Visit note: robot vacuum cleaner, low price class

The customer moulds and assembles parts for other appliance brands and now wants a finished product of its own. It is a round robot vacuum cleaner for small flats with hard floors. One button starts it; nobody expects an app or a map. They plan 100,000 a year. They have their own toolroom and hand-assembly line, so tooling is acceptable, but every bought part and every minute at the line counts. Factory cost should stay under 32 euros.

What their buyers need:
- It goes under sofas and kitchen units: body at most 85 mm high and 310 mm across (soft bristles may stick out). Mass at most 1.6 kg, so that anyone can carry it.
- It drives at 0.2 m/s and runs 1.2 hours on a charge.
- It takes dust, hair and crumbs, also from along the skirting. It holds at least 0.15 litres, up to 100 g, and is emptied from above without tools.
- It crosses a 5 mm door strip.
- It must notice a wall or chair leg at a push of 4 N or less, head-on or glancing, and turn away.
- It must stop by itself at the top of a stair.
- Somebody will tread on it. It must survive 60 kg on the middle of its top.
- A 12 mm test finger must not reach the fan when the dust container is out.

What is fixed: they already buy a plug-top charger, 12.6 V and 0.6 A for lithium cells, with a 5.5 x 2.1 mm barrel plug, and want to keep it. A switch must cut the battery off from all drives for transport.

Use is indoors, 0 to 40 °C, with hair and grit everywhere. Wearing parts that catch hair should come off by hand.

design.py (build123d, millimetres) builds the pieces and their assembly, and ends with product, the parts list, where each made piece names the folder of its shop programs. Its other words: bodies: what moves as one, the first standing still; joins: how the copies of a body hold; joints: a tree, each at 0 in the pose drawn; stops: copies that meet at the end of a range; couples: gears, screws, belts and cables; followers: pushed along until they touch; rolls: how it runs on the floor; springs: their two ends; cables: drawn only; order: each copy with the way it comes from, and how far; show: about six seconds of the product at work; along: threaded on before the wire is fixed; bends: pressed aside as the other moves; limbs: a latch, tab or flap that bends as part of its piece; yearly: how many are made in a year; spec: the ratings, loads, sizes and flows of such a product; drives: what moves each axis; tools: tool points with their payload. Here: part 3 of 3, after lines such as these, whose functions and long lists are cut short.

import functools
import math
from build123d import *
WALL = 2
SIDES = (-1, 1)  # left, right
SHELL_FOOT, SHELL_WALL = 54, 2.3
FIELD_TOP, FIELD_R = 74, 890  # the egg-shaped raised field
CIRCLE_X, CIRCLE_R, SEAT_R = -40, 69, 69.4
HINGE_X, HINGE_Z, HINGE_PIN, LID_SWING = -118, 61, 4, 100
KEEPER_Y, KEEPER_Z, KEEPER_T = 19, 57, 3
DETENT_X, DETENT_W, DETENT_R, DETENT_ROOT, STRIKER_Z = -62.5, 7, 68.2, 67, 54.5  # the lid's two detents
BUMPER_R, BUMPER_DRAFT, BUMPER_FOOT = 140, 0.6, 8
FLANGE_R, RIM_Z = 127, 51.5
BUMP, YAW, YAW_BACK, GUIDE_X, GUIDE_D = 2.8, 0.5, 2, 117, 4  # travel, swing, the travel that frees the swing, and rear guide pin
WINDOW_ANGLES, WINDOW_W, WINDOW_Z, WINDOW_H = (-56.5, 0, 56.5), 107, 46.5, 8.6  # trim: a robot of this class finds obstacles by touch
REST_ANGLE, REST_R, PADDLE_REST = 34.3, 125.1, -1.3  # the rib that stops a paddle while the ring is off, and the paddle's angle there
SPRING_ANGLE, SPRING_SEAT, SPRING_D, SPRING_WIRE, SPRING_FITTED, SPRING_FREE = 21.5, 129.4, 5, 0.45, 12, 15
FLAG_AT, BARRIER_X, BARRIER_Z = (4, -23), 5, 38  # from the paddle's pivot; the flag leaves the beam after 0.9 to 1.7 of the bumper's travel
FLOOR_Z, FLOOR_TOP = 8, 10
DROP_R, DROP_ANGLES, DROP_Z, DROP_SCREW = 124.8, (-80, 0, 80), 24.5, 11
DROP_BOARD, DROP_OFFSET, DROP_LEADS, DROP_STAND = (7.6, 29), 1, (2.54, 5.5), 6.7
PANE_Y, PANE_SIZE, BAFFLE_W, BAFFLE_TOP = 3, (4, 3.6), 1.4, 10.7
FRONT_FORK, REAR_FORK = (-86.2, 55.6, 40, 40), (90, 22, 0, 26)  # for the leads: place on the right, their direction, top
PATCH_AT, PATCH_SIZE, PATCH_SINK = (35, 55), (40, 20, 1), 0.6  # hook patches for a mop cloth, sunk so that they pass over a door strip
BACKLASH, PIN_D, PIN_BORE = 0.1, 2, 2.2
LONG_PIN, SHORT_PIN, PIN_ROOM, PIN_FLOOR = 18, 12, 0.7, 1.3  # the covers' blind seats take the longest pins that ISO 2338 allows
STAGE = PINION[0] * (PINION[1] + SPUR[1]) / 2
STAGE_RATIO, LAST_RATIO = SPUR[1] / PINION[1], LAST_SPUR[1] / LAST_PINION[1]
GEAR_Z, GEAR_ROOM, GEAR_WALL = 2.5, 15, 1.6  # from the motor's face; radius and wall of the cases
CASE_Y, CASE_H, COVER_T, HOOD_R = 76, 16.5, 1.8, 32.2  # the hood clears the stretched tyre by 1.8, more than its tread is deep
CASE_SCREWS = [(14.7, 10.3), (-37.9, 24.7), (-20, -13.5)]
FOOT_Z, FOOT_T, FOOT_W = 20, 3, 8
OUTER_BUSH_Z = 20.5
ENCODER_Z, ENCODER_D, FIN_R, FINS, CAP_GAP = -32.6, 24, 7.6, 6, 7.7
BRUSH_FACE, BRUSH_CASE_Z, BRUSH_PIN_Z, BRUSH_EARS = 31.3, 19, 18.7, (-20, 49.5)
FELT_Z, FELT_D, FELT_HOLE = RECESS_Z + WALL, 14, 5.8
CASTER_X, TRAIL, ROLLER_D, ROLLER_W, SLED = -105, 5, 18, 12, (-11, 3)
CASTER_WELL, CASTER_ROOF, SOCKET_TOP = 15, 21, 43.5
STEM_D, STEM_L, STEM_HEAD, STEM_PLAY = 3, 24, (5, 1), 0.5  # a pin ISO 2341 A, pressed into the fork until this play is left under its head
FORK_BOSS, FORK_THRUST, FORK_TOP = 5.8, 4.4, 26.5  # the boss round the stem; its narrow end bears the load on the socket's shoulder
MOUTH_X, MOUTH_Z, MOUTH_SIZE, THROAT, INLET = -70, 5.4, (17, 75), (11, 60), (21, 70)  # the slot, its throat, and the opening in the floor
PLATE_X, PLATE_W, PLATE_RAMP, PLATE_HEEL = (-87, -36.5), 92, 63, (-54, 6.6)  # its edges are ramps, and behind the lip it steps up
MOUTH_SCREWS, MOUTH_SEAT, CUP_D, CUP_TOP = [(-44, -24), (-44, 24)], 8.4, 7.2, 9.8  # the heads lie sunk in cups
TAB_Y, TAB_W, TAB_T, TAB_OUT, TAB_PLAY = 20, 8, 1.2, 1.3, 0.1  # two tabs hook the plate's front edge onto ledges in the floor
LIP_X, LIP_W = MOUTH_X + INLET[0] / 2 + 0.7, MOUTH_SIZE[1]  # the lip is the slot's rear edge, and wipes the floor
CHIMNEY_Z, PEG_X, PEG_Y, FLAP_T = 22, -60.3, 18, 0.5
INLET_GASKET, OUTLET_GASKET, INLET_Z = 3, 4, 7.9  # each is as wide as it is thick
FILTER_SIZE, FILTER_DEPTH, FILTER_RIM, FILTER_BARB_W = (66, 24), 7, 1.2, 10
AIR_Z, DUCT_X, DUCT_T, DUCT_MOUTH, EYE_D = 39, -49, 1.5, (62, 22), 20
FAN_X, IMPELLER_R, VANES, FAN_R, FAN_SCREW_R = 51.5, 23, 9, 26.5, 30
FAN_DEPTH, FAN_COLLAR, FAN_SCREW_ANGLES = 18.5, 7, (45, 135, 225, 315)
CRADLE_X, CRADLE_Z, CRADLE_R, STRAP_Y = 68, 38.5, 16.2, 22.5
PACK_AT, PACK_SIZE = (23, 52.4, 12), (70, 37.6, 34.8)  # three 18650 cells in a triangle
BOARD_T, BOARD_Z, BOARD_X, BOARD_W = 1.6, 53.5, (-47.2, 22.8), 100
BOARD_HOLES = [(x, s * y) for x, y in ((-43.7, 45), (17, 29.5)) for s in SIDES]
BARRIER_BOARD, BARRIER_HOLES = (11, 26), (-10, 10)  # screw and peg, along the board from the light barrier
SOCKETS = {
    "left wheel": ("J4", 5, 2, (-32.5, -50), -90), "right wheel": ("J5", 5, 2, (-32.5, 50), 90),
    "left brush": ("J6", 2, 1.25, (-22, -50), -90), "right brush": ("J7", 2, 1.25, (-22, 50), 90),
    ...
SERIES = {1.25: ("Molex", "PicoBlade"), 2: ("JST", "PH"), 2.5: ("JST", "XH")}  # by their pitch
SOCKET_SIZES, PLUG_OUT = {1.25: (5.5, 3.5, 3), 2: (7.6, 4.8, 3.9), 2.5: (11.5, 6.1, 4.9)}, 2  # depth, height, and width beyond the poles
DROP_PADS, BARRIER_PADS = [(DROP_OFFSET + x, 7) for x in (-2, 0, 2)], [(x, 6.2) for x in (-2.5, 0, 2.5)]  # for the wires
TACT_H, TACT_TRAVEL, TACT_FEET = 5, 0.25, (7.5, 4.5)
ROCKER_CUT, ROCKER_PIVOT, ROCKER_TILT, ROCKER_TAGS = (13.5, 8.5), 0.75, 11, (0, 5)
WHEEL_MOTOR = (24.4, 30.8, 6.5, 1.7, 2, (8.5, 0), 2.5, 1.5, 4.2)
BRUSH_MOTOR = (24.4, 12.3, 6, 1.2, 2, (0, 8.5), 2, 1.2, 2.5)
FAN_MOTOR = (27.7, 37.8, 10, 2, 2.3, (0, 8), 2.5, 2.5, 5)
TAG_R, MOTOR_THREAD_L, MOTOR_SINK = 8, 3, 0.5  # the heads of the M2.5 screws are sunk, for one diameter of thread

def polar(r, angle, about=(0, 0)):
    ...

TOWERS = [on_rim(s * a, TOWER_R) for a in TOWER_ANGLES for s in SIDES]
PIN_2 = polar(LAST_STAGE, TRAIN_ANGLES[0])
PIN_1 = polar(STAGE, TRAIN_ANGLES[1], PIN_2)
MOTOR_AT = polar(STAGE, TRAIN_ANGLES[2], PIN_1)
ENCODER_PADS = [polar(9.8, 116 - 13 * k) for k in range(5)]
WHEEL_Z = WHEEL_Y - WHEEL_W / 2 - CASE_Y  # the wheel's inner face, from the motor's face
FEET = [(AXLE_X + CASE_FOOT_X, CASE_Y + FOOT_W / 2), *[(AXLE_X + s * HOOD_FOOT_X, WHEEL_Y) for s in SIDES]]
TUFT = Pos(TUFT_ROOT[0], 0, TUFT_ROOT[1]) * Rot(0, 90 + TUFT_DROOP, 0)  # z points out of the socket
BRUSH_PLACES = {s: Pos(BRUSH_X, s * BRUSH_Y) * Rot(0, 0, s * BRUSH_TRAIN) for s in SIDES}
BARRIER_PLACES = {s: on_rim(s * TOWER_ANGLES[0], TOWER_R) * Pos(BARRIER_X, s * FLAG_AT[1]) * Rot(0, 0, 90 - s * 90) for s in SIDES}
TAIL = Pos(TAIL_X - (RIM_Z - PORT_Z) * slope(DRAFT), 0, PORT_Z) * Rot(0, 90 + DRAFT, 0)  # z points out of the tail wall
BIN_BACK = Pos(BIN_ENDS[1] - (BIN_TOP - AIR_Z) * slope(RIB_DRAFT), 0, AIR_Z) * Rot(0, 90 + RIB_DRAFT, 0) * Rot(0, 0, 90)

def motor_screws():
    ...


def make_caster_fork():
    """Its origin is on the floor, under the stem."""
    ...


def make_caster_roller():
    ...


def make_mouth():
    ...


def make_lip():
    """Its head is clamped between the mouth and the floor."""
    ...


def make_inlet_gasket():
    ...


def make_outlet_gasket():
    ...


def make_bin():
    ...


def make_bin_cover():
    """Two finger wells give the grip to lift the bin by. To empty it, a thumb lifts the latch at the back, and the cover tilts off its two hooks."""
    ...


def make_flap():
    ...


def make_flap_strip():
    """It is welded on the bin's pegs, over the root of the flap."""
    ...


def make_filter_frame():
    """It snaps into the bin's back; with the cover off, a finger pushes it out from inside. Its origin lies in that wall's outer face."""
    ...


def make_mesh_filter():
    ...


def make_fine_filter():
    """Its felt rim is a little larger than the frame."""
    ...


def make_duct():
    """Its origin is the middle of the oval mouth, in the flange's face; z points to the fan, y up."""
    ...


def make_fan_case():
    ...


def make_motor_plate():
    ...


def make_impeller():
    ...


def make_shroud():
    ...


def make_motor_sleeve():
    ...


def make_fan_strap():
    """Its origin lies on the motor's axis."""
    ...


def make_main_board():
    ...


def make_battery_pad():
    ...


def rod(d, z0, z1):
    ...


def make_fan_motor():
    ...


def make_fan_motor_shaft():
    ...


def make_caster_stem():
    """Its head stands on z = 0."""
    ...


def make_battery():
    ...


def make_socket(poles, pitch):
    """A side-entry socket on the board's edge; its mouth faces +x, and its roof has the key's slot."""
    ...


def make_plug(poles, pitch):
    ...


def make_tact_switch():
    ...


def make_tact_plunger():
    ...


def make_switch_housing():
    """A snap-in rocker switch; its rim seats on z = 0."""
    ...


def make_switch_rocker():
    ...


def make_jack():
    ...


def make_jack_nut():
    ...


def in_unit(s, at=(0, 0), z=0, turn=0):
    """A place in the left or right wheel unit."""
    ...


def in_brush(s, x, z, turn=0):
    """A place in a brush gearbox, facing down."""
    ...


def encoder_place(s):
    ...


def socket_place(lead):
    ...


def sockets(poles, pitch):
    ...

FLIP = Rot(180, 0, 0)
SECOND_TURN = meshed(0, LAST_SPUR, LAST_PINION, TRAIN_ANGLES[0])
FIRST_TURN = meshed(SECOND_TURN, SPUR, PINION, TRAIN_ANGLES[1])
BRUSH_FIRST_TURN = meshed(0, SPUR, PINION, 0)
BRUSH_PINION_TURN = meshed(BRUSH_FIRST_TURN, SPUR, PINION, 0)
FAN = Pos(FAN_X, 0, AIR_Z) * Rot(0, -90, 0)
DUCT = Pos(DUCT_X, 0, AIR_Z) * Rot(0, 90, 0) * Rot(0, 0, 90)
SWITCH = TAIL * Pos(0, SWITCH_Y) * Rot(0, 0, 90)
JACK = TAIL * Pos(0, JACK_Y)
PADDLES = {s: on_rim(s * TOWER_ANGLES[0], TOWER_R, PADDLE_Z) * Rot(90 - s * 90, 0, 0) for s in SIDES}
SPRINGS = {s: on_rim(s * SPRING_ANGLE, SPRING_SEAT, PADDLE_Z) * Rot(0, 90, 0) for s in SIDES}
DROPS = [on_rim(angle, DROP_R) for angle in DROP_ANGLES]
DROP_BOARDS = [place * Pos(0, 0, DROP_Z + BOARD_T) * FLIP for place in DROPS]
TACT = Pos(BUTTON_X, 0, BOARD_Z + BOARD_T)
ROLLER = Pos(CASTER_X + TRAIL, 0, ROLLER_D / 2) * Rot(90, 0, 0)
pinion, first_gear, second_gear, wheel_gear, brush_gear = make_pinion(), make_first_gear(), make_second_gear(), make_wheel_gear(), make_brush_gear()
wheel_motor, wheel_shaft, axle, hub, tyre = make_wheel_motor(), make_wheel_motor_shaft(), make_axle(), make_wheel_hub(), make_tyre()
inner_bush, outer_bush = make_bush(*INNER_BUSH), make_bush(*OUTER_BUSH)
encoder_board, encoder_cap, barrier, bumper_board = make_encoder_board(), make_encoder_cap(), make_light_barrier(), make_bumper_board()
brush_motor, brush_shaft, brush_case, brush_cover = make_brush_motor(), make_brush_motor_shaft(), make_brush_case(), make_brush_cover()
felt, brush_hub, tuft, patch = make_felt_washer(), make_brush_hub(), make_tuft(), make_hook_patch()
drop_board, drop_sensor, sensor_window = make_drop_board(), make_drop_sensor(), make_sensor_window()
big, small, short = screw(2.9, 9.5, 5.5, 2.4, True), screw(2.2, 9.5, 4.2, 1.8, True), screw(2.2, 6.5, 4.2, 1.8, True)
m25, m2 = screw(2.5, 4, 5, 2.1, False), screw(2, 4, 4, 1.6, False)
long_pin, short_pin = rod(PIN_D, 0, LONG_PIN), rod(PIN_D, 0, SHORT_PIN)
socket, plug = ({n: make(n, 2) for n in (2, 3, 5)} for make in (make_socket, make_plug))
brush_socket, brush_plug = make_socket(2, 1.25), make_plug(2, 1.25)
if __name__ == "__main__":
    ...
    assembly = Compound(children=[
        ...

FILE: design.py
        *[in_unit(s, PIN_1, GEAR_Z, FIRST_TURN) * first_gear for s in SIDES],  # First gear
        *[in_unit(s, PIN_2, GEAR_Z, SECOND_TURN) * second_gear for s in SIDES],  # Second gear
        *[in_unit(s, z=CASE_H - 6) * wheel_gear for s in SIDES],  # Wheel gear
        *[in_unit(s, at) * long_pin for at in (PIN_1, PIN_2) for s in SIDES],  # Gear pin
        *[in_unit(s, z=WALL) * inner_bush for s in SIDES],  # Inner bush
        *[in_unit(s, z=OUTER_BUSH_Z) * outer_bush for s in SIDES],  # Outer bush
        *[in_unit(s) * axle for s in SIDES],  # Axle
        *[in_unit(s, z=WHEEL_Z) * hub for s in SIDES],  # Wheel hub
        *[in_unit(s, z=WHEEL_Z) * tyre for s in SIDES],  # Tyre
        *[encoder_place(s) * encoder_board for s in SIDES],  # Encoder board
        *[encoder_place(s) * Pos(0, -FIN_R, BOARD_T) * barrier for s in SIDES],  # Light barrier
        *[in_unit(s, MOTOR_AT, ENCODER_Z - BOARD_T - CAP_GAP) * encoder_cap for s in SIDES],  # Encoder cap

        *[BRUSH_PLACES[s] * brush_case for s in SIDES],  # Brush case
        *[BRUSH_PLACES[s] * brush_cover for s in SIDES],  # Brush cover
        *[in_brush(s, 2 * STAGE, BRUSH_FACE) * brush_motor for s in SIDES],  # Brush motor
        *[in_brush(s, 2 * STAGE, BRUSH_FACE) * brush_shaft for s in SIDES],  # Brush motor shaft
        *[in_brush(s, 2 * STAGE, BRUSH_FACE - GEAR_Z + 0.2, BRUSH_PINION_TURN) * pinion for s in SIDES],  # Pinion
        *[in_brush(s, STAGE, BRUSH_FACE - GEAR_Z, BRUSH_FIRST_TURN) * first_gear for s in SIDES],  # First gear
        *[in_brush(s, STAGE, BRUSH_PIN_Z + SHORT_PIN) * short_pin for s in SIDES],  # Brush gear pin
        *[BRUSH_PLACES[s] * brush_gear for s in SIDES],  # Brush gear
        *[BRUSH_PLACES[s] * Pos(0, 0, FELT_Z) * felt for s in SIDES],  # Felt washer
        *[BRUSH_PLACES[s] * brush_hub for s in SIDES],  # Brush hub
        *[BRUSH_PLACES[s] * Rot(0, 0, turn) * tuft for turn in (0, 180) for s in SIDES],  # Tuft

        Pos(CASTER_X, 0) * make_caster_fork(),  # Caster fork-1
        ROLLER * make_caster_roller(),  # Caster roller-1
        ROLLER * Pos(0, 0, -8) * rod(PIN_D, 0, 16),  # Roller pin-1
        Pos(CASTER_X, 0, SOCKET_TOP + STEM_PLAY) * make_caster_stem(),  # Caster stem-1

        Location() * make_mouth(),  # Mouth-1
        Pos(LIP_X, 0, FLOOR_Z) * make_lip(),  # Lip-1
        Pos(MOUTH_X, 0, INLET_Z) * make_inlet_gasket(),  # Inlet gasket-1
        Location() * make_bin(),  # Bin-1
        Location() * make_bin_cover(),  # Bin cover-1
        Pos(0, 0, CHIMNEY_Z) * make_flap(),  # Flap-1
        Pos(PEG_X, 0, CHIMNEY_Z + FLAP_T) * make_flap_strip(),  # Flap strip-1
        BIN_BACK * make_filter_frame(),  # Filter frame-1
        BIN_BACK * Pos(0, 0, 1.1 - FILTER_DEPTH) * make_mesh_filter(),  # Mesh filter-1
        BIN_BACK * Pos(0, 0, 1.4 - FILTER_DEPTH) * make_fine_filter(),  # Fine filter-1
        DUCT * Pos(0, 0, -OUTLET_GASKET) * make_outlet_gasket(),  # Outlet gasket-1
        DUCT * make_duct(),  # Duct-1
        FAN * make_fan_case(),  # Fan case-1
        FAN * make_motor_plate(),  # Motor plate-1
        FAN * make_impeller(),  # Impeller-1
        FAN * make_shroud(),  # Shroud-1
        FAN * make_fan_motor(),  # Fan motor-1
        FAN * make_fan_motor_shaft(),  # Fan motor shaft-1
        FAN * Pos(0, 0, FAN_X - CRADLE_X - 6.6) * make_motor_sleeve(),  # Motor sleeve-1
        Pos(CRADLE_X, 0, AIR_Z) * make_fan_strap(),  # Fan strap-1

        Pos(*PACK_AT[:2], FLOOR_TOP) * make_battery_pad(),  # Battery pad-1
        Pos(*PACK_AT) * make_battery(),  # Battery-1
        Pos(0, 0, BOARD_Z) * make_main_board(),  # Main board-1
        TACT * make_tact_switch(),  # Tactile switch-1
        TACT * make_tact_plunger(),  # Tactile plunger-1
        *[socket_place(lead) * brush_socket for lead in sockets(2, 1.25)],  # Socket PicoBlade2
        *[socket_place(lead) * socket[2] for lead in sockets(2, 2)],  # Socket PH2
        *[socket_place(lead) * socket[3] for lead in sockets(3, 2)],  # Socket PH3
        *[socket_place(lead) * socket[5] for lead in sockets(5, 2)],  # Socket PH5
        socket_place("switch") * make_socket(4, 2),  # Socket PH4-1
        socket_place("jack") * make_socket(2, 2.5),  # Socket XH2-1
        socket_place("battery") * make_socket(3, 2.5),  # Socket XH3-1
        *[socket_place(lead) * brush_plug for lead in sockets(2, 1.25)],  # Plug PicoBlade2
        *[socket_place(lead) * plug[2] for lead in sockets(2, 2)],  # Plug PH2
        *[socket_place(lead) * plug[3] for lead in sockets(3, 2)],  # Plug PH3
        *[socket_place(lead) * plug[5] for lead in sockets(5, 2)],  # Plug PH5
        socket_place("switch") * make_plug(4, 2),  # Plug PH4-1
        socket_place("jack") * make_plug(2, 2.5),  # Plug XH2-1
        socket_place("battery") * make_plug(3, 2.5),  # Plug XH3-1
        *[place * drop_board for place in DROP_BOARDS],  # Drop board
        *[place * Pos(0, 0, DROP_Z) * FLIP * drop_sensor for place in DROPS],  # Drop sensor
        *[place * Pos(0, s * PANE_Y, FLOOR_TOP - 0.8) * sensor_window for place in DROPS for s in SIDES],  # Sensor window
        SWITCH * make_switch_housing(),  # Switch housing-1
        SWITCH * make_switch_rocker(),  # Switch rocker-1
        JACK * make_jack(),  # Jack-1
        JACK * Pos(0, 0, -WALL - 4) * make_jack_nut(),  # Jack nut-1
        *[Pos(PATCH_AT[0], s * PATCH_AT[1], FLOOR_Z + PATCH_SINK - PATCH_SIZE[2]) * patch for s in SIDES],  # Hook patch

        *[place * Pos(0, 0, SHELL_FOOT - WALL) * FLIP * big for place in TOWERS],  # Case screw
        *[Pos(x, s * y, FOOT_Z + FOOT_T) * big for x, y in FEET for s in SIDES],  # Foot screw
        *[Pos(CRADLE_X, s * STRAP_Y, CRADLE_Z + 2) * big for s in SIDES],  # Strap screw
        *[in_unit(s, at, CASE_H + COVER_T) * small for at in CASE_SCREWS for s in SIDES],  # Gear case screw
        *[BRUSH_PLACES[s] * Pos(x, 0, BRUSH_FACE) * small for x in BRUSH_EARS for s in SIDES],  # Brush case screw
        *[FAN * Pos(*polar(FAN_SCREW_R, angle)) * FLIP * small for angle in FAN_SCREW_ANGLES],  # Fan case screw
        *[Pos(x, y, MOUTH_SEAT) * FLIP * small for x, y in MOUTH_SCREWS],  # Mouth screw
        *[Pos(x, y, BOARD_Z + BOARD_T) * short for x, y in BOARD_HOLES],  # Board screw
        *[place * Pos(DROP_OFFSET, DROP_SCREW, DROP_Z + BOARD_T) * short for place in DROPS],  # Sensor screw
        *[BARRIER_PLACES[s] * Pos(0, BARRIER_HOLES[0], BARRIER_Z + BOARD_T) * short for s in SIDES],  # Sensor screw
        *[Pos(HINGE_X, s * KEEPER_Y, KEEPER_Z - KEEPER_T) * FLIP * small for s in SIDES],  # Keeper screw
        *[in_unit(s, at, WALL - MOTOR_SINK) * m25 for at in motor_screws() for s in SIDES],  # Wheel motor screw

        *[FAN * Pos(0, s * FAN_MOTOR[5][1], WALL - MOTOR_SINK) * m25 for s in SIDES],  # Fan motor screw
        *[in_brush(s, 2 * STAGE, BRUSH_FACE - WALL) * Pos(0, y * BRUSH_MOTOR[5][1]) * m2 for y in SIDES for s in SIDES],  # Brush motor screw
    ])


# ---- The product

def xyz(place, *point):
    return [round(v, 3) for v in (place * Pos(*point) if point else place).position]


def way(place, *direction):
    return [round(b - a, 4) for a, b in zip(place.position, (place * Pos(*direction)).position)]


def copies(name, *numbers):
    return [f"{name}-{n}" for n in numbers]


def made(name, material, finish, **more):
    return {name: {"folder": name.lower().replace(" ", "_"), "material": material, "finish": finish, **more}}


def bought(name, what, material=None, finish=None, grams=None, **more):
    return {name: {"bought": what, **({"material": material, "finish": finish, "grams": grams} if material else {}), **more}}


def motor(name, what, sizes, grams, shaft_grams):
    (x, y), thread = sizes[5], sizes[6]
    holes = [{"male": False, "d": thread, "pitch": 0.4 if thread == 2 else 0.45, "from": [s * x, s * y, 0], "to": [s * x, s * y, -MOTOR_THREAD_L]} for s in SIDES]
    return bought(name, what, "steel", "zinc steel", grams, threads=holes) | bought(name + " shaft", what, "steel", "steel", shaft_grams)


def put(names, start, travel=70, **more):
    return {"put": [names] if isinstance(names, str) else names, "from": list(start), "travel": travel, **more}


def group(name, first, *steps):
    return {"group": name, "steps": [{"put": [first] if isinstance(first, str) else first}, *steps]}


def hinge(name, at, axis, on="frame", **more):
    return {"name": name, "type": "hinge", "on": on, "moves": name, "at": list(at), "axis": list(axis), **more}


def cable(d, colour, start, heading, points, end, arrival):
    """A lead from its plug, through points, to its terminal."""
    line = [Vector(*p) for p in (start, *points, end)]
    ways = [Vector(*heading)] + [(b - a).normalized() + (c - b).normalized() for a, b, c in zip(line, line[1:], line[2:])] + [Vector(*arrival)]
    return {"d": d, "finish": colour + " plastic", "through": [["frame", [round(v, 2) for v in p], [round(v, 3) for v in w.normalized()]] for p, w in zip(line, ways)]}


def lead(name, d, colour, points, end, arrival, pole):
    """One wire from a plug of the main board; pole is its place across the plug."""
    place = socket_place(name)
    return cable(d, colour, xyz(place, PLUG_OUT, pole, SOCKET_SIZES[2][1] / 2), way(place, 1, 0, 0), points, end, arrival)


def bundle(name, colours, points, ends, arrival):
    """The 28 AWG wires of one plug, side by side along the same points, each to its own pad."""
    count, wires = len(colours), []
    line = [socket_place(name).position, *map(Vector, points), Vector(ends[0])]
    for k, colour in enumerate(colours):
        pole = (k - (count - 1) / 2) * SOCKETS[name][2]
        across, spread = Vector(way(socket_place(name), 0, 1, 0)), []
        for before, at, after in zip(line, line[1:], line[2:]):
            along = (after - before).normalized()
            across = (across - along * across.dot(along)).normalized()
            spread.append(tuple(at + across * pole * 0.45))
        wires.append(lead(name, 0.9, colour, spread, ends[k], arrival, pole))
    return wires


UP, DOWN, FORE, AFT = (0, 0, 1), (0, 0, -1), (-1, 0, 0), (1, 0, 0)
HANDS = [(1, -1, "left"), (2, 1, "right")]  # copy number, side and name
RED, BLACK, WHITE, ACETAL = "#a82434 paint", "#1c1e22 plastic", "#ecebe4 plastic", "acetal (POM)"
POLES, SENSOR_WIRES = ((-1, "red"), (1, "black")), ("red", "yellow", "black")  # supply, signal, ground

pieces = (
    made("Chassis", "ABS", BLACK) | made("Top shell", "ABS", RED) | made("Panel", "ABS", RED) | made("Lid", "ABS", RED) | made("Hinge keeper", ACETAL, BLACK)
    | made("Button", "ABS", "#cfd2d2 paint") | made("Light pipe", "PC", "clear") | made("Bumper", "ABS", "#24292c plastic") | made("Window", "PC", "#6b6c66 plastic")
    | made("Paddle", ACETAL, "#3a3a3a plastic") | made("Paddle spring", "stainless steel 304", "steel")
    | made("Left gear case", "ABS", BLACK) | made("Right gear case", "ABS", BLACK) | made("Left gear cover", "ABS", BLACK) | made("Right gear cover", "ABS", BLACK)
    | made("Pinion", ACETAL, WHITE) | made("First gear", "PA6", "#e6dfc4 plastic") | made("Second gear", ACETAL, WHITE) | made("Wheel gear", "PA6", "#e6dfc4 plastic")
    | made("Axle", "cold-heading steel C10C", "steel") | made("Wheel hub", "ABS", BLACK) | made("Tyre", "TPE", "#4a4a4a rubber") | made("Encoder cap", ACETAL, BLACK)
    | made("Brush case", "PA6 V0", BLACK) | made("Brush cover", "PA6 V0", BLACK) | made("Brush gear", ACETAL, WHITE) | made("Felt washer", "felt", "grey felt") | made("Brush hub", "ABS", BLACK)
    | made("Caster fork", ACETAL, BLACK) | made("Caster roller", "PA6", WHITE)
    | made("Mouth", "ABS", BLACK) | made("Lip", "TPE", "#4a4a4a rubber") | made("Inlet gasket", "foam", "dark grey foam") | made("Outlet gasket", "foam", "dark grey foam")
    | made("Bin", "ABS", "#55585c plastic") | made("Bin cover", "PP", BLACK) | made("Flap", "silicone", "#c8c8c0 rubber", flexible=True) | made("Flap strip", "ABS", BLACK) | made("Filter frame", "PP", WHITE)
    | made("Duct", "ABS", BLACK) | made("Fan case", "ABS", BLACK) | made("Motor plate", "ABS", BLACK) | made("Impeller", "PA6", WHITE) | made("Shroud", "PA6", WHITE)
    | made("Motor sleeve", "rubber NBR", "black rubber") | made("Fan strap", "ABS", BLACK) | made("Battery pad", "foam", "dark grey foam") | made("Sensor window", "PC", "clear")
    | made("Main board", "FR4", "green") | made("Drop board", "FR4", "green") | made("Bumper board", "FR4", "green") | made("Encoder board", "FR4", "green")
    | motor("Wheel motor", "small brushed DC motor 370 with a knurled shaft at both ends, 12 V, 8000 rpm, 2.5 mNm, 2 W", WHEEL_MOTOR, 50, 1.2)
    | motor("Brush motor", "small brushed DC motor 300 with knurled shaft and suppressor, 6 V, 5000 rpm, 0.6 mNm", BRUSH_MOTOR, 21, 0.5)
    | motor("Fan motor", "small brushed DC motor 385 with knurled shaft and suppressor, 12 V, 14000 rpm, 6 mNm, 7 W", FAN_MOTOR, 74, 1.6)
    | bought("Gear pin", "ISO2338 2x18") | bought("Brush gear pin", "ISO2338 2x12") | bought("Roller pin", "steel pin 2 x 16, knurled at one end", "steel", "steel", 0.4)
    | bought("Inner bush", "flanged sintered bush 3 x 6 x 4, flange 9 x 1.5", "sintered bronze", "bronze", 0.9)
    | bought("Outer bush", "flanged sintered bush 4 x 8 x 4, flange 12 x 2", "sintered bronze", "bronze", 1.8)
    | bought("Caster stem", "clevis pin ISO2341 A 3 x 24, without cross hole, zinc-plated", "mild steel", "zinc steel", 1.5)
    | bought("Tuft", "tuft of straight nylon bristles, 2.5 x 68", "nylon", BLACK, 0.2, flexible=True)
    | bought("Mesh filter", "nylon mesh filter 63 x 21", "nylon mesh", WHITE, 0.2) | bought("Fine filter", "pleated fibre air filter 64 x 22 x 6", "filter felt", "white felt", 1.5)
    | bought("Battery", "lithium-ion battery pack, 3 x 18650 in series, 11.1 V 1.5 Ah, with protection board and thermistor", "lithium cells", "#2a62b8 plastic", 145)
    | bought("Light barrier", "slotted infrared light barrier 6 x 4 x 5, surface mount, 3 mm gap", "PC", BLACK, 0.3) | bought("Drop sensor", "reflective infrared sensor TCRT5000L", "PC", BLACK, 0.5)
    | bought("Tactile switch", "tactile switch 6 x 6 x 5, surface mount, 1.6 N", "pa66", BLACK, 0.2) | bought("Tactile plunger", "tactile switch 6 x 6 x 5, surface mount, 1.6 N", "pa66", BLACK, 0.03)
    | bought("Switch housing", "rectangular rocker switch 15 x 10.5, cut-out 13.5 x 8.5, 1-pole, 3 A", "pa66", BLACK, 1.4)
    | bought("Switch rocker", "rectangular rocker switch 15 x 10.5, cut-out 13.5 x 8.5, 1-pole, 3 A", "pa66", BLACK, 0.5)
    | bought("Jack", "JACK 5.5x2.1") | bought("Jack nut", "ISO4035 M8x1") | bought("Hook patch", "self-adhesive moulded hook tape 40 x 20 x 1", "nylon", BLACK, 0.5)
    | bought("Wheel motor screw", "ISO7045 M2.5x4") | bought("Fan motor screw", "ISO7045 M2.5x4") | bought("Brush motor screw", "ISO7045 M2x4"))  # with a locking patch
for size, names in (("2.9x9.5", ("Case", "Foot", "Strap")), ("2.2x9.5", ("Gear case", "Brush case", "Fan case", "Mouth", "Keeper")), ("2.2x6.5", ("Board", "Sensor"))):
    for name in names:
        pieces |= bought(name + " screw", "TAPPING " + size)

bodies = {
    "frame": ["Chassis-1"], "bumper": ["Bumper-1", *copies("Window", 1, 2, 3)], "lid": ["Lid-1"], "button": ["Button-1", "Tactile plunger-1"], "switch": ["Switch rocker-1"],
    "bin": ["Bin-1", "Bin cover-1", "Flap-1", "Flap strip-1", "Filter frame-1", "Mesh filter-1", "Fine filter-1"],
    "fan": ["Fan motor shaft-1", "Impeller-1", "Shroud-1"], "caster swivel": ["Caster fork-1", "Roller pin-1", "Caster stem-1"], "caster roller": ["Caster roller-1"]}
# The case clips, the filter frame and the brushes catch on ramps, so that a hand takes them off.
joins = [
    ["Panel-1", "Top shell-1", "snap"], ["Top shell-1", "Chassis-1", "snap"], ["Switch housing-1", "Chassis-1", "snap"], ["Tactile switch-1", "Main board-1", "solder"],
    ["Roller pin-1", "Caster fork-1", "press"], ["Caster stem-1", "Caster fork-1", "press"],
    ["Inlet gasket-1", "Mouth-1", "glue"], ["Outlet gasket-1", "Duct-1", "glue"], ["Battery pad-1", "Chassis-1", "glue"],
    ["Bin cover-1", "Bin-1", "snap"], ["Flap strip-1", "Bin-1", "weld"], ["Filter frame-1", "Bin-1", "snap"], ["Fine filter-1", "Filter frame-1", "press"],
    ["Duct-1", "Fan case-1", "glue"], ["Impeller-1", "Fan motor shaft-1", "press"], ["Shroud-1", "Impeller-1", "weld"], ["Motor sleeve-1", "Fan motor-1", "press"]]
for n in (1, 2, 3):
    joins += [[f"Window-{n}", "Bumper-1", "glue"], *[[pane, "Chassis-1", "glue"] for pane in copies("Sensor window", n, n + 3)], [f"Drop sensor-{n}", f"Drop board-{n}", "solder"]]
socket_steps, plug_steps = [], []
for poles, pitch in sorted({sizes[1:3] for sizes in SOCKETS.values()}):
    maker, series = SERIES[pitch]
    kind = f"{series}{poles}"
    pieces |= bought("Socket " + kind, f"{maker} {series} side-entry socket, {poles} poles", "pa66", WHITE, 0.1 * poles)
    pieces |= bought("Plug " + kind, f"{maker} {series} keyed crimp plug, {poles} poles", "pa66", WHITE, 0.1 * poles)
    for n, name in enumerate(sockets(poles, pitch), 1):
        joins += [[f"Socket {kind}-{n}", "Main board-1", "solder"], [f"Plug {kind}-{n}", f"Socket {kind}-{n}", "press"]]  # its contacts and friction lock hold a plug
        socket_steps.append(f"Socket {kind}-{n}")
        plug_steps.append(put(f"Plug {kind}-{n}", way(socket_place(name), 1, 0, 0), 5.5))

joints = [
    hinge("fan", xyz(FAN), FORE), hinge("caster swivel", (CASTER_X, 0, FORK_TOP), UP), hinge("caster roller", xyz(ROLLER), (0, -1, 0), "caster swivel"),
    hinge("lid", (HINGE_X, 0, HINGE_Z), (0, -1, 0), range=[0, LID_SWING]),  # its two detents hold it shut; open, it leans on its stop
    hinge("switch", xyz(SWITCH, 0, 0, ROCKER_PIVOT), way(SWITCH, 0, 1, 0), range=[0, 2 * ROCKER_TILT], holds_by=["Switch rocker-1", "Switch housing-1"]),
    {"name": "button", "type": "slide", "on": "frame", "moves": "button", "at": xyz(TACT, 0, 0, TACT_H), "axis": DOWN, "range": [0, TACT_TRAVEL], "holds_by": ["Tactile plunger-1", "Tactile switch-1"]},
    {"name": "bin", "type": "slide", "on": "frame", "moves": "bin", "at": [MOUTH_X, 0, FLOOR_TOP], "axis": UP, "range": [0, 70], "comes_out": True, "holds_by": "hand", "after": {"lid": LID_SWING}},
    {"name": "bumper", "type": "turn-slide", "on": "frame", "moves": "bumper", "at": [GUIDE_X, 0, RIM_Z], "axis": AFT, "about": UP, "range": {"slide": [0, BUMP], "turn": [-YAW, YAW]},
     "after": {"bumper.slide": YAW_BACK}}]
stops = [{"joint": "lid", "at": 0, "between": ["Lid-1", "Top shell-1"]}, {"joint": "lid", "at": LID_SWING, "between": ["Lid-1", "Top shell-1"]},
         {"joint": "bumper.slide", "at": 0, "between": ["Bumper-1", "Chassis-1"]}, {"joint": "bumper.slide", "at": BUMP, "between": ["Bumper-1", "Chassis-1"]}]
# Fan: at 12,000 rpm the impeller gives up to 500 Pa and takes about 3 mN m. It is started on a ramp, at 1.2 A.
drives = [{"joint": "fan", "by": ["Fan motor-1", "Fan motor shaft-1"], "rated": 0.005, "peak": 0.008, "speed": 72000, "brake": False}]
couples, followers, springs, units, cables = [], [], [], [], []
limbs = [{"name": "flap", "of": "Flap-1", "box": [[-78, -33, -1], [PEG_X - 3, 33, 2]], "at": [PEG_X - 3, 0, CHIMNEY_Z + FLAP_T], "axis": [0, 1, 0], "range": [0, 60]}]

for n, s, hand in HANDS:
    m, out, inward, Hand = n + 2, (0, s, 0), (0, -s, 0), hand.title()
    wheel, second, first, rotor = (f"{hand} {name}" for name in ("wheel", "second gear", "first gear", "wheel rotor"))
    brush, brush_first, brush_rotor, lever = (f"{hand} {name}" for name in ("brush", "brush gear", "brush rotor", "paddle"))
    case, cover = f"{Hand} gear case-1", f"{Hand} gear cover-1"
    bodies |= {
        wheel: [f"Axle-{n}", f"Wheel gear-{n}", f"Wheel hub-{n}", f"Tyre-{n}"], second: [f"Second gear-{n}"], first: [f"First gear-{n}"],
        rotor: [f"Wheel motor shaft-{n}", f"Pinion-{n}", f"Encoder cap-{n}"], lever: [f"Paddle-{n}"],
        brush: [f"Brush gear-{n}", f"Brush hub-{n}", *copies("Tuft", n, m)], brush_first: [f"First gear-{m}"], brush_rotor: [f"Brush motor shaft-{n}", f"Pinion-{m}"]}
    joins += [[a, b, "press"] for a, b in (
        (f"Wheel gear-{n}", f"Axle-{n}"), (f"Wheel hub-{n}", f"Axle-{n}"), (f"Tyre-{n}", f"Wheel hub-{n}"), (f"Pinion-{n}", f"Wheel motor shaft-{n}"),
        (f"Encoder cap-{n}", f"Wheel motor shaft-{n}"), (f"Inner bush-{n}", case), (f"Outer bush-{n}", cover), (f"Pinion-{m}", f"Brush motor shaft-{n}"))]
    joins += [[f"Light barrier-{n}", f"Bumper board-{n}", "solder"], [f"Light barrier-{m}", f"Encoder board-{n}", "solder"], [f"Encoder board-{n}", f"Wheel motor-{n}", "solder"],
              [f"Brush hub-{n}", f"Brush gear-{n}", "snap"], [f"Hook patch-{n}", "Chassis-1", "glue"], [f"Light pipe-{n}", "Panel-1", "glue"], *[[tuft, f"Brush hub-{n}", "glue"] for tuft in copies("Tuft", n, m)]]
    joints += [hinge(name, xyz(in_unit(s, at, 8)), (0, -1, 0)) for name, at in ((wheel, (0, 0)), (second, PIN_2), (first, PIN_1), (rotor, MOTOR_AT))]
    joints += [hinge(name, xyz(in_brush(s, x, BRUSH_CASE_Z + 5)), (0, 0, s)) for name, x in ((brush, 0), (brush_first, STAGE), (brush_rotor, 2 * STAGE))]
    joints += [hinge(lever, xyz(PADDLES[s]), (0, 0, -s), range=[PADDLE_REST, 11])]
    stops += [{"joint": lever, "at": PADDLE_REST, "between": [f"Paddle-{n}", "Chassis-1"]}]
    couples += [{"follows": follower, "drive": driver, "ratio": -ratio, "between": [a, b]} for follower, driver, ratio, a, b in (
        (second, wheel, LAST_RATIO, f"Second gear-{n}", f"Wheel gear-{n}"), (first, second, STAGE_RATIO, f"First gear-{n}", f"Second gear-{n}"),
        (rotor, first, STAGE_RATIO, f"Pinion-{n}", f"First gear-{n}"), (brush_first, brush, STAGE_RATIO, f"First gear-{m}", f"Brush gear-{n}"),
        (brush_rotor, brush_first, STAGE_RATIO, f"Pinion-{m}", f"First gear-{m}"))]
    angle = math.degrees(math.acos((DETENT_X - CIRCLE_X) / (DETENT_R - 0.6)))
    tab = Pos(CIRCLE_X, 0, DETENT_ROOT) * Rot(0, 0, s * angle) * Pos(DETENT_R - 0.6, 0)
    limbs += [{"name": f"{hand} lid detent", "of": "Lid-1", "box": [[DETENT_X - 4.5, s * 64 - 4, STRIKER_Z - 4], [DETENT_X + 4.5, s * 64 + 4, DETENT_ROOT]],
               "at": xyz(tab), "axis": way(tab, 0, 1, 0), "range": [0, 3.5]}]
    followers += [{"joint": lever, "between": [f"Paddle-{n}", "Bumper-1"], "toward": -1}, {"joint": f"{hand} lid detent", "between": [f"{hand} lid detent", "Top shell-1"], "toward": -1}]
    springs += [{"copy": f"Paddle spring-{n}", "from": ["frame", xyz(SPRINGS[s])], "to": [lever, xyz(SPRINGS[s], 0, 0, SPRING_FITTED)]}]
    # Wheel: 1.6 mN m through 103.7:1 at 73%; its driver limits the peak. It starts at 0.7 m/s2; only 4 m/s2 would lift the caster.
    # At a drop it is driven backward at that peak and brakes at 2 m/s2: 11 from signal to rest, while the sensors lead the caster by 25 and the tyres by 48 or more.
    # Brush: 0.6 mN m through 31.4:1 at 81%.
    drives += [{"joint": wheel, "by": [f"Wheel motor-{n}", f"Wheel motor shaft-{n}"], "rated": 0.12, "peak": 0.3, "speed": 384, "brake": False},
               {"joint": brush, "by": [f"Brush motor-{n}", f"Brush motor shaft-{n}"], "rated": 0.015, "peak": 0.03, "speed": 780, "brake": False}]
    units += [
        group(f"{hand} axle", f"Axle-{n}", put(f"Wheel gear-{n}", inward, 25)),
        group(f"{hand} cover", cover, put(f"Outer bush-{n}", out, 30)),
        group(f"{hand} tyre", f"Wheel hub-{n}", put(f"Tyre-{n}", inward, 20)),
        group(f"{hand} encoder", f"Encoder board-{n}", put(f"Light barrier-{m}", inward, 10)),
        group(f"{hand} wheel unit", case, put(f"Inner bush-{n}", out, 25), put([f"Wheel motor-{n}", f"Wheel motor shaft-{n}"], inward, 20), put(copies("Wheel motor screw", n, m), out, 25),
              put(f"Pinion-{n}", out, 25), put(copies("Gear pin", n, m), out, 25), put(f"First gear-{n}", out, 25), put(f"Second gear-{n}", out, 25), put(f"@{hand} axle", out, 25),
              put(f"@{hand} cover", out, 30), put(copies("Gear case screw", n, m, n + 4), out, 35), put(f"@{hand} tyre", out, 25), put(f"@{hand} encoder", inward, 15),
              put(f"Encoder cap-{n}", inward, 10)),
        group(f"{hand} brush motor", f"Brush cover-{n}", put([f"Brush motor-{n}", f"Brush motor shaft-{n}"], UP, 15), put(copies("Brush motor screw", n, m), DOWN, 15), put(f"Pinion-{m}", DOWN, 15)),
        group(f"{hand} brush unit", f"Brush case-{n}", put(f"Brush gear pin-{n}", UP, 20), put(f"Brush gear-{n}", UP, 30), put(f"First gear-{m}", UP, 20), put(f"@{hand} brush motor", UP, 20)),
        group(f"{hand} side brush", f"Brush hub-{n}", *[put(f"Tuft-{k}", way(BRUSH_PLACES[s] * Rot(0, 0, turn) * TUFT, 0, 0, 1), 12) for k, turn in ((n, 0), (m, 180))]),
        group(f"{hand} bumper sensor", f"Bumper board-{n}", put(f"Light barrier-{n}", UP, 10)),
        group(f"{hand} sprung paddle", f"Paddle-{n}", put(f"Paddle spring-{n}", way(SPRINGS[s], 0, 0, -1), 8))]

    side = lambda *points: [(x, s * y, z) for x, y, z in points]
    drop = DROPS[1 + s]
    cables += [
        *bundle(f"{hand} wheel", ("blue", "white", *SENSOR_WIRES), side((-32.5, 58, 57.5), (-31.5, 64, 51.3), (-30, 58, 45.2), (-26, 40, 48.5), (-24, 32.6, 42.6)),
                [xyz(encoder_place(s), x, y, BOARD_T) for x, y in ENCODER_PADS], out),
        *bundle(f"{hand} bumper", SENSOR_WIRES, side((-14.8, 58.5, 57.5), (-23, 68, 55), (-40, 71, 49), (-56, 72, 43.5), (-76, 63.5, 39), (*FRONT_FORK[:2], 36.5), (-94, 48, 32.5)) + [xyz(BARRIER_PLACES[s], s * 6, 7, 31.2)],
                [xyz(BARRIER_PLACES[s], x, y, BARRIER_Z) for x, y in BARRIER_PADS], UP),
        *bundle(f"{hand} drop", SENSOR_WIRES, side((-4, 59, 57.5), (-15, 71.5, 57), (-33, 73, 54), (-41, 84, 51), (-39.5, 103, 47), (-35, 117, 42)) + [xyz(drop, 2, -7 - s * 7, 35)],
                [xyz(DROP_BOARDS[1 + s], x, y, 0) for x, y in DROP_PADS], DOWN)]
    for k, colour in POLES:  # the right motor has its red lead on the other tag, so that both brushes sweep inward
        tag = -s * k
        cables += [lead(f"{hand} brush", 0.9, colour, side((-23.5 + tag, 59, 57.7), (-30 + tag, 67 + tag, 58.5), (-43, 72 + tag, 58.5), (-54 + 3 * tag, 84 + 3 * tag, 57))
                        + [xyz(BRUSH_PLACES[s], 2 * STAGE + tag * TAG_R - 2, -s * 2, 54)], xyz(BRUSH_PLACES[s], 2 * STAGE + tag * TAG_R, 0, BRUSH_FACE + BRUSH_MOTOR[1] + BRUSH_MOTOR[8]), DOWN,
                        k * SOCKETS[f"{hand} brush"][2] / 2)]

# Rails: pack 11.1 V (12.6 V full) by J1, through the rocker (J2) and a 2 A fuse; 1 A running, 1.6 A at most (the sockets bear 2 A).
#   The rocker breaks this rail and so stops every drive.
#   The plug-top charger, 0.6 A up to 12.6 V, comes from the jack by J3, a resettable fuse and the MOSFET switch Q4, Q5, which the controller U1 closes.
#   3.3 V 0.2 A at most from the step-down converter U4, fed by pack or charger, for U1 and, through Q8 and Q9, the sensors; asleep the robot takes 0.07 mA.
# Wheel motors: H-bridges U2, U3, limited to 0.33 A; encoders: U1; five wires each from J4, J5.
# Brush motors: MOSFETs Q2, Q3 pulsed to 6 V, 0.08 A; a resettable fuse each for a tangled brush; two wires each from J6, J7.
# Fan: MOSFET Q1, 0.65 A running, with a shunt by which U1 finds a stall; two wires from J13.
# Bumper barriers: U1, three wires each from J8, J9. Drop sensors: flashed by Q9 and read lit and dark by U1's converter, three wires each from J10 to J12.
# The wires go through holes of the small boards, and a bead of hot-melt glue relieves their solder joints.
cables += bundle("front drop", SENSOR_WIRES, [(5.5, -60, 57.5), (-7, -72, 52), (-38, -73, 44), (-56, -74.5, 39.5), (-76, -65, 35.5), (FRONT_FORK[0], -FRONT_FORK[1], 32.5),
                                              (-96, -45, 27.5), (-105, -31, 28.5), (-111, -17, 34), (-119, -9, 34.5)],
                 [xyz(DROP_BOARDS[1], x, y, 0) for x, y in DROP_PADS], DOWN)
cables += [lead("battery", 1.4, colour, [(7.7 - 2.5 * k, 59, 57.5), (18, 66 + 2 * k, 56), (50, 66 + 2 * k, 52), (67, 62 + 2.5 * k, 43), (66, 53.5 + 2.5 * k, 34)],
                (PACK_AT[0] + PACK_SIZE[0] / 2, PACK_AT[1] + 2.5 * k, 32), FORE, 2.5 * k) for k, colour in ((-1, "red"), (0, "white"), (1, "black"))]
for k, colour in POLES:
    cables += [
        lead("fan", 1.4, colour, [(40, -37 + k, 57), (72, -32 + k, 50 + k), (90, -19, AIR_Z + 4 + k * 6)], xyz(FAN, k * TAG_R, -0.9, -FAN_MOTOR[1] - 3.5), (0, 1, 0), k),
        lead("switch", 1.4, "red", [(42, 37.5 + k, 56), (64, 33 + k, 43), (80, 24 + k, 24 + k), (*REAR_FORK[:2], 21 + k), (100, 21 + k, 23 + k)], xyz(SWITCH, ROCKER_TAGS[k > 0], 0, -16.5), AFT, k),
        lead("jack", 1.4, colour, [(44, -44 + k, 53), (66, -35 + k, 36), (80, -24 + k, 23 + k), (REAR_FORK[0], -REAR_FORK[1], 21 + k), (102, -17 + k, 23 + k)], xyz(JACK, 0, 2 * k, -13), AFT, k * SOCKETS["jack"][2] / 2)]

order = [
    {"put": ["Chassis-1"]}, put(copies("Sensor window", *range(1, 7)), UP),
    *[step for n in (1, 2, 3) for step in (group(f"drop sensor {n}", f"Drop board-{n}", put(f"Drop sensor-{n}", DOWN, 10)), put(f"@drop sensor {n}", UP))],
    put(copies("Sensor screw", 1, 2, 3), UP),
    put(["Switch housing-1", "Switch rocker-1"], way(TAIL, 0, 0, 1), 25), put("Jack-1", way(TAIL, 0, 0, 1), 25), put("Jack nut-1", way(TAIL, 0, 0, -1), 15),
    group("suction mouth", "Mouth-1", put("Lip-1", UP, 12), put("Inlet gasket-1", UP, 10)),
    {"put": ["@suction mouth"], "turn": {"at": [PLATE_X[0], 0, FLOOR_Z], "axis": [0, 1, 0], "angle": 12}, "path": [[TAB_OUT, 0, 0], [0, 0, -20]]}, put(copies("Mouth screw", 1, 2), DOWN, 20),
    group("caster", "Caster fork-1", put("Caster roller-1", DOWN, 20), put("Roller pin-1", (0, 1, 0), 25)), put("@caster", DOWN, 35), put("Caster stem-1", UP),
    *units, put(copies("Felt washer", 1, 2), UP), put("@left brush unit", UP), put("@right brush unit", UP), put(copies("Brush case screw", 1, 2, 3, 4), UP),
    put("@left wheel unit", UP), put("@right wheel unit", UP), put(copies("Foot screw", *range(1, 7)), UP),
    group("shrouded impeller", "Impeller-1", put("Shroud-1", FORE, 10)),
    group("fan unit", "Motor plate-1", put(["Fan motor-1", "Fan motor shaft-1"], AFT, 20), put(copies("Fan motor screw", 1, 2), FORE, 15), put("@shrouded impeller", FORE, 15),
          put("Fan case-1", FORE, 25), put(copies("Fan case screw", 1, 2, 3, 4), AFT, 50), put("Motor sleeve-1", AFT, 35), put("Duct-1", FORE, 15), put("Outlet gasket-1", FORE, 10)),
    put("@fan unit", UP), put("Fan strap-1", UP), put(copies("Strap screw", 1, 2), UP), put("Battery pad-1", UP), put("Battery-1", UP),
    put("@left bumper sensor", UP), put("@right bumper sensor", UP), put(copies("Sensor screw", 4, 5), UP), put("@left sprung paddle", UP, 30), put("@right sprung paddle", UP, 30),
    group("controller", "Main board-1", put(socket_steps, UP, 10), put(["Tactile switch-1", "Tactile plunger-1"], UP, 10)), put("@controller", UP, 30),
    put(copies("Board screw", 1, 2, 3, 4), UP, 30), *plug_steps,
    group("filter", "Filter frame-1", put("Mesh filter-1", way(BIN_BACK, 0, 0, 1), 12), put("Fine filter-1", way(BIN_BACK, 0, 0, 1), 12)),
    group("dust bin", "Bin-1", put("Flap-1", UP, 50), put("Flap strip-1", UP, 50), put("Bin cover-1", UP, 15), put("@filter", way(BIN_BACK, 0, 0, 1), 12)), put("@dust bin", UP),
    group("bumper ring", "Bumper-1", *[put(f"Window-{n}", way(Rot(0, 0, angle), 1, 0, 0), 6) for n, angle in enumerate(WINDOW_ANGLES, 1)]), put("@bumper ring", UP),
    group("top", "Top shell-1", {"put": ["Lid-1"], "turn": {"at": [HINGE_X, 0, HINGE_Z], "axis": [0, -1, 0], "angle": 75}, "path": [[4, 0, -3], [16, 0, 0], [0, 0, 30]]},
          put(copies("Hinge keeper", 1, 2), DOWN, 20), put(copies("Keeper screw", 1, 2), DOWN, 20)),
    put("@top", UP, 40), put(copies("Case screw", *range(1, 7)), DOWN), put("Button-1", UP, 25),
    group("control panel", "Panel-1", put(copies("Light pipe", 1, 2), DOWN, 20)), put("@control panel", UP, 30),
    put("@left side brush", DOWN, 15), put("@right side brush", DOWN, 15), put(copies("Hook patch", 1, 2), DOWN, 15)]


product = {
    "name": "Robot vacuum cleaner", "yearly": 100000, "pieces": pieces, "bodies": bodies, "joins": joins, "joints": joints, "stops": stops,
    "couples": couples, "followers": followers, "springs": springs, "drives": drives, "limbs": limbs,
    "bends": [[tuft, "Lip-1"] for tuft in copies("Tuft", 1, 2, 3, 4)],  # the bristles sweep across the slot and flick past the lip
    "rolls": {"along": list(FORE), "wheels": [["left wheel", "Tyre-1"], ["right wheel", "Tyre-2"], ["caster roller", "Caster roller-1"]]},
    "tools": [{"on": "Bin-1", "at": [-75, 0, 30], "payload_kg": 0.1}],
    "cables": cables, "order": order,
    "show": [{"move": {"button": TACT_TRAVEL}, "seconds": 0.3}, {"move": {"button": 0}, "light": True, "seconds": 0.2},
             {"move": {"roll": 300, "left brush": 1080, "right brush": 1080, "fan": 4320, "flap": 50}, "seconds": 2, "steady": True},
             {"move": {"bumper.slide": BUMP}, "seconds": 0.3},
             {"move": {"bumper.slide": 0, "roll": 150, "caster swivel": 180, "left brush": 1800, "right brush": 1800, "fan": 7200}, "seconds": 1.2, "steady": True},
             {"move": {"flap": 0}, "seconds": 0.2}, {"move": {"lid": LID_SWING}, "seconds": 1}, {"move": {"bin": 70}, "seconds": 1}],
    "spec": {"size": [2 * BUMPER_R, 2 * BUMPER_R, FIELD_TOP], "grams": 1400, "volts": 11.1, "watts": 11, "run_hours": 1.2,
             "flows": [{"of": "air", "bar": 0.005, "in": [MOUTH_X, 0, FLOOR_Z - 1], "out": [MOUTH_X - 15, 0, AIR_Z], "open": {"flap": 60}, "bore": 8},  # with crumbs, into the bin
                       {"of": "air", "bar": 0.005, "in": [DUCT_X + 5, 0, AIR_Z], "out": [FAN_X + 1, 0, AIR_Z + 21]}]}}  # filtered, through the fan
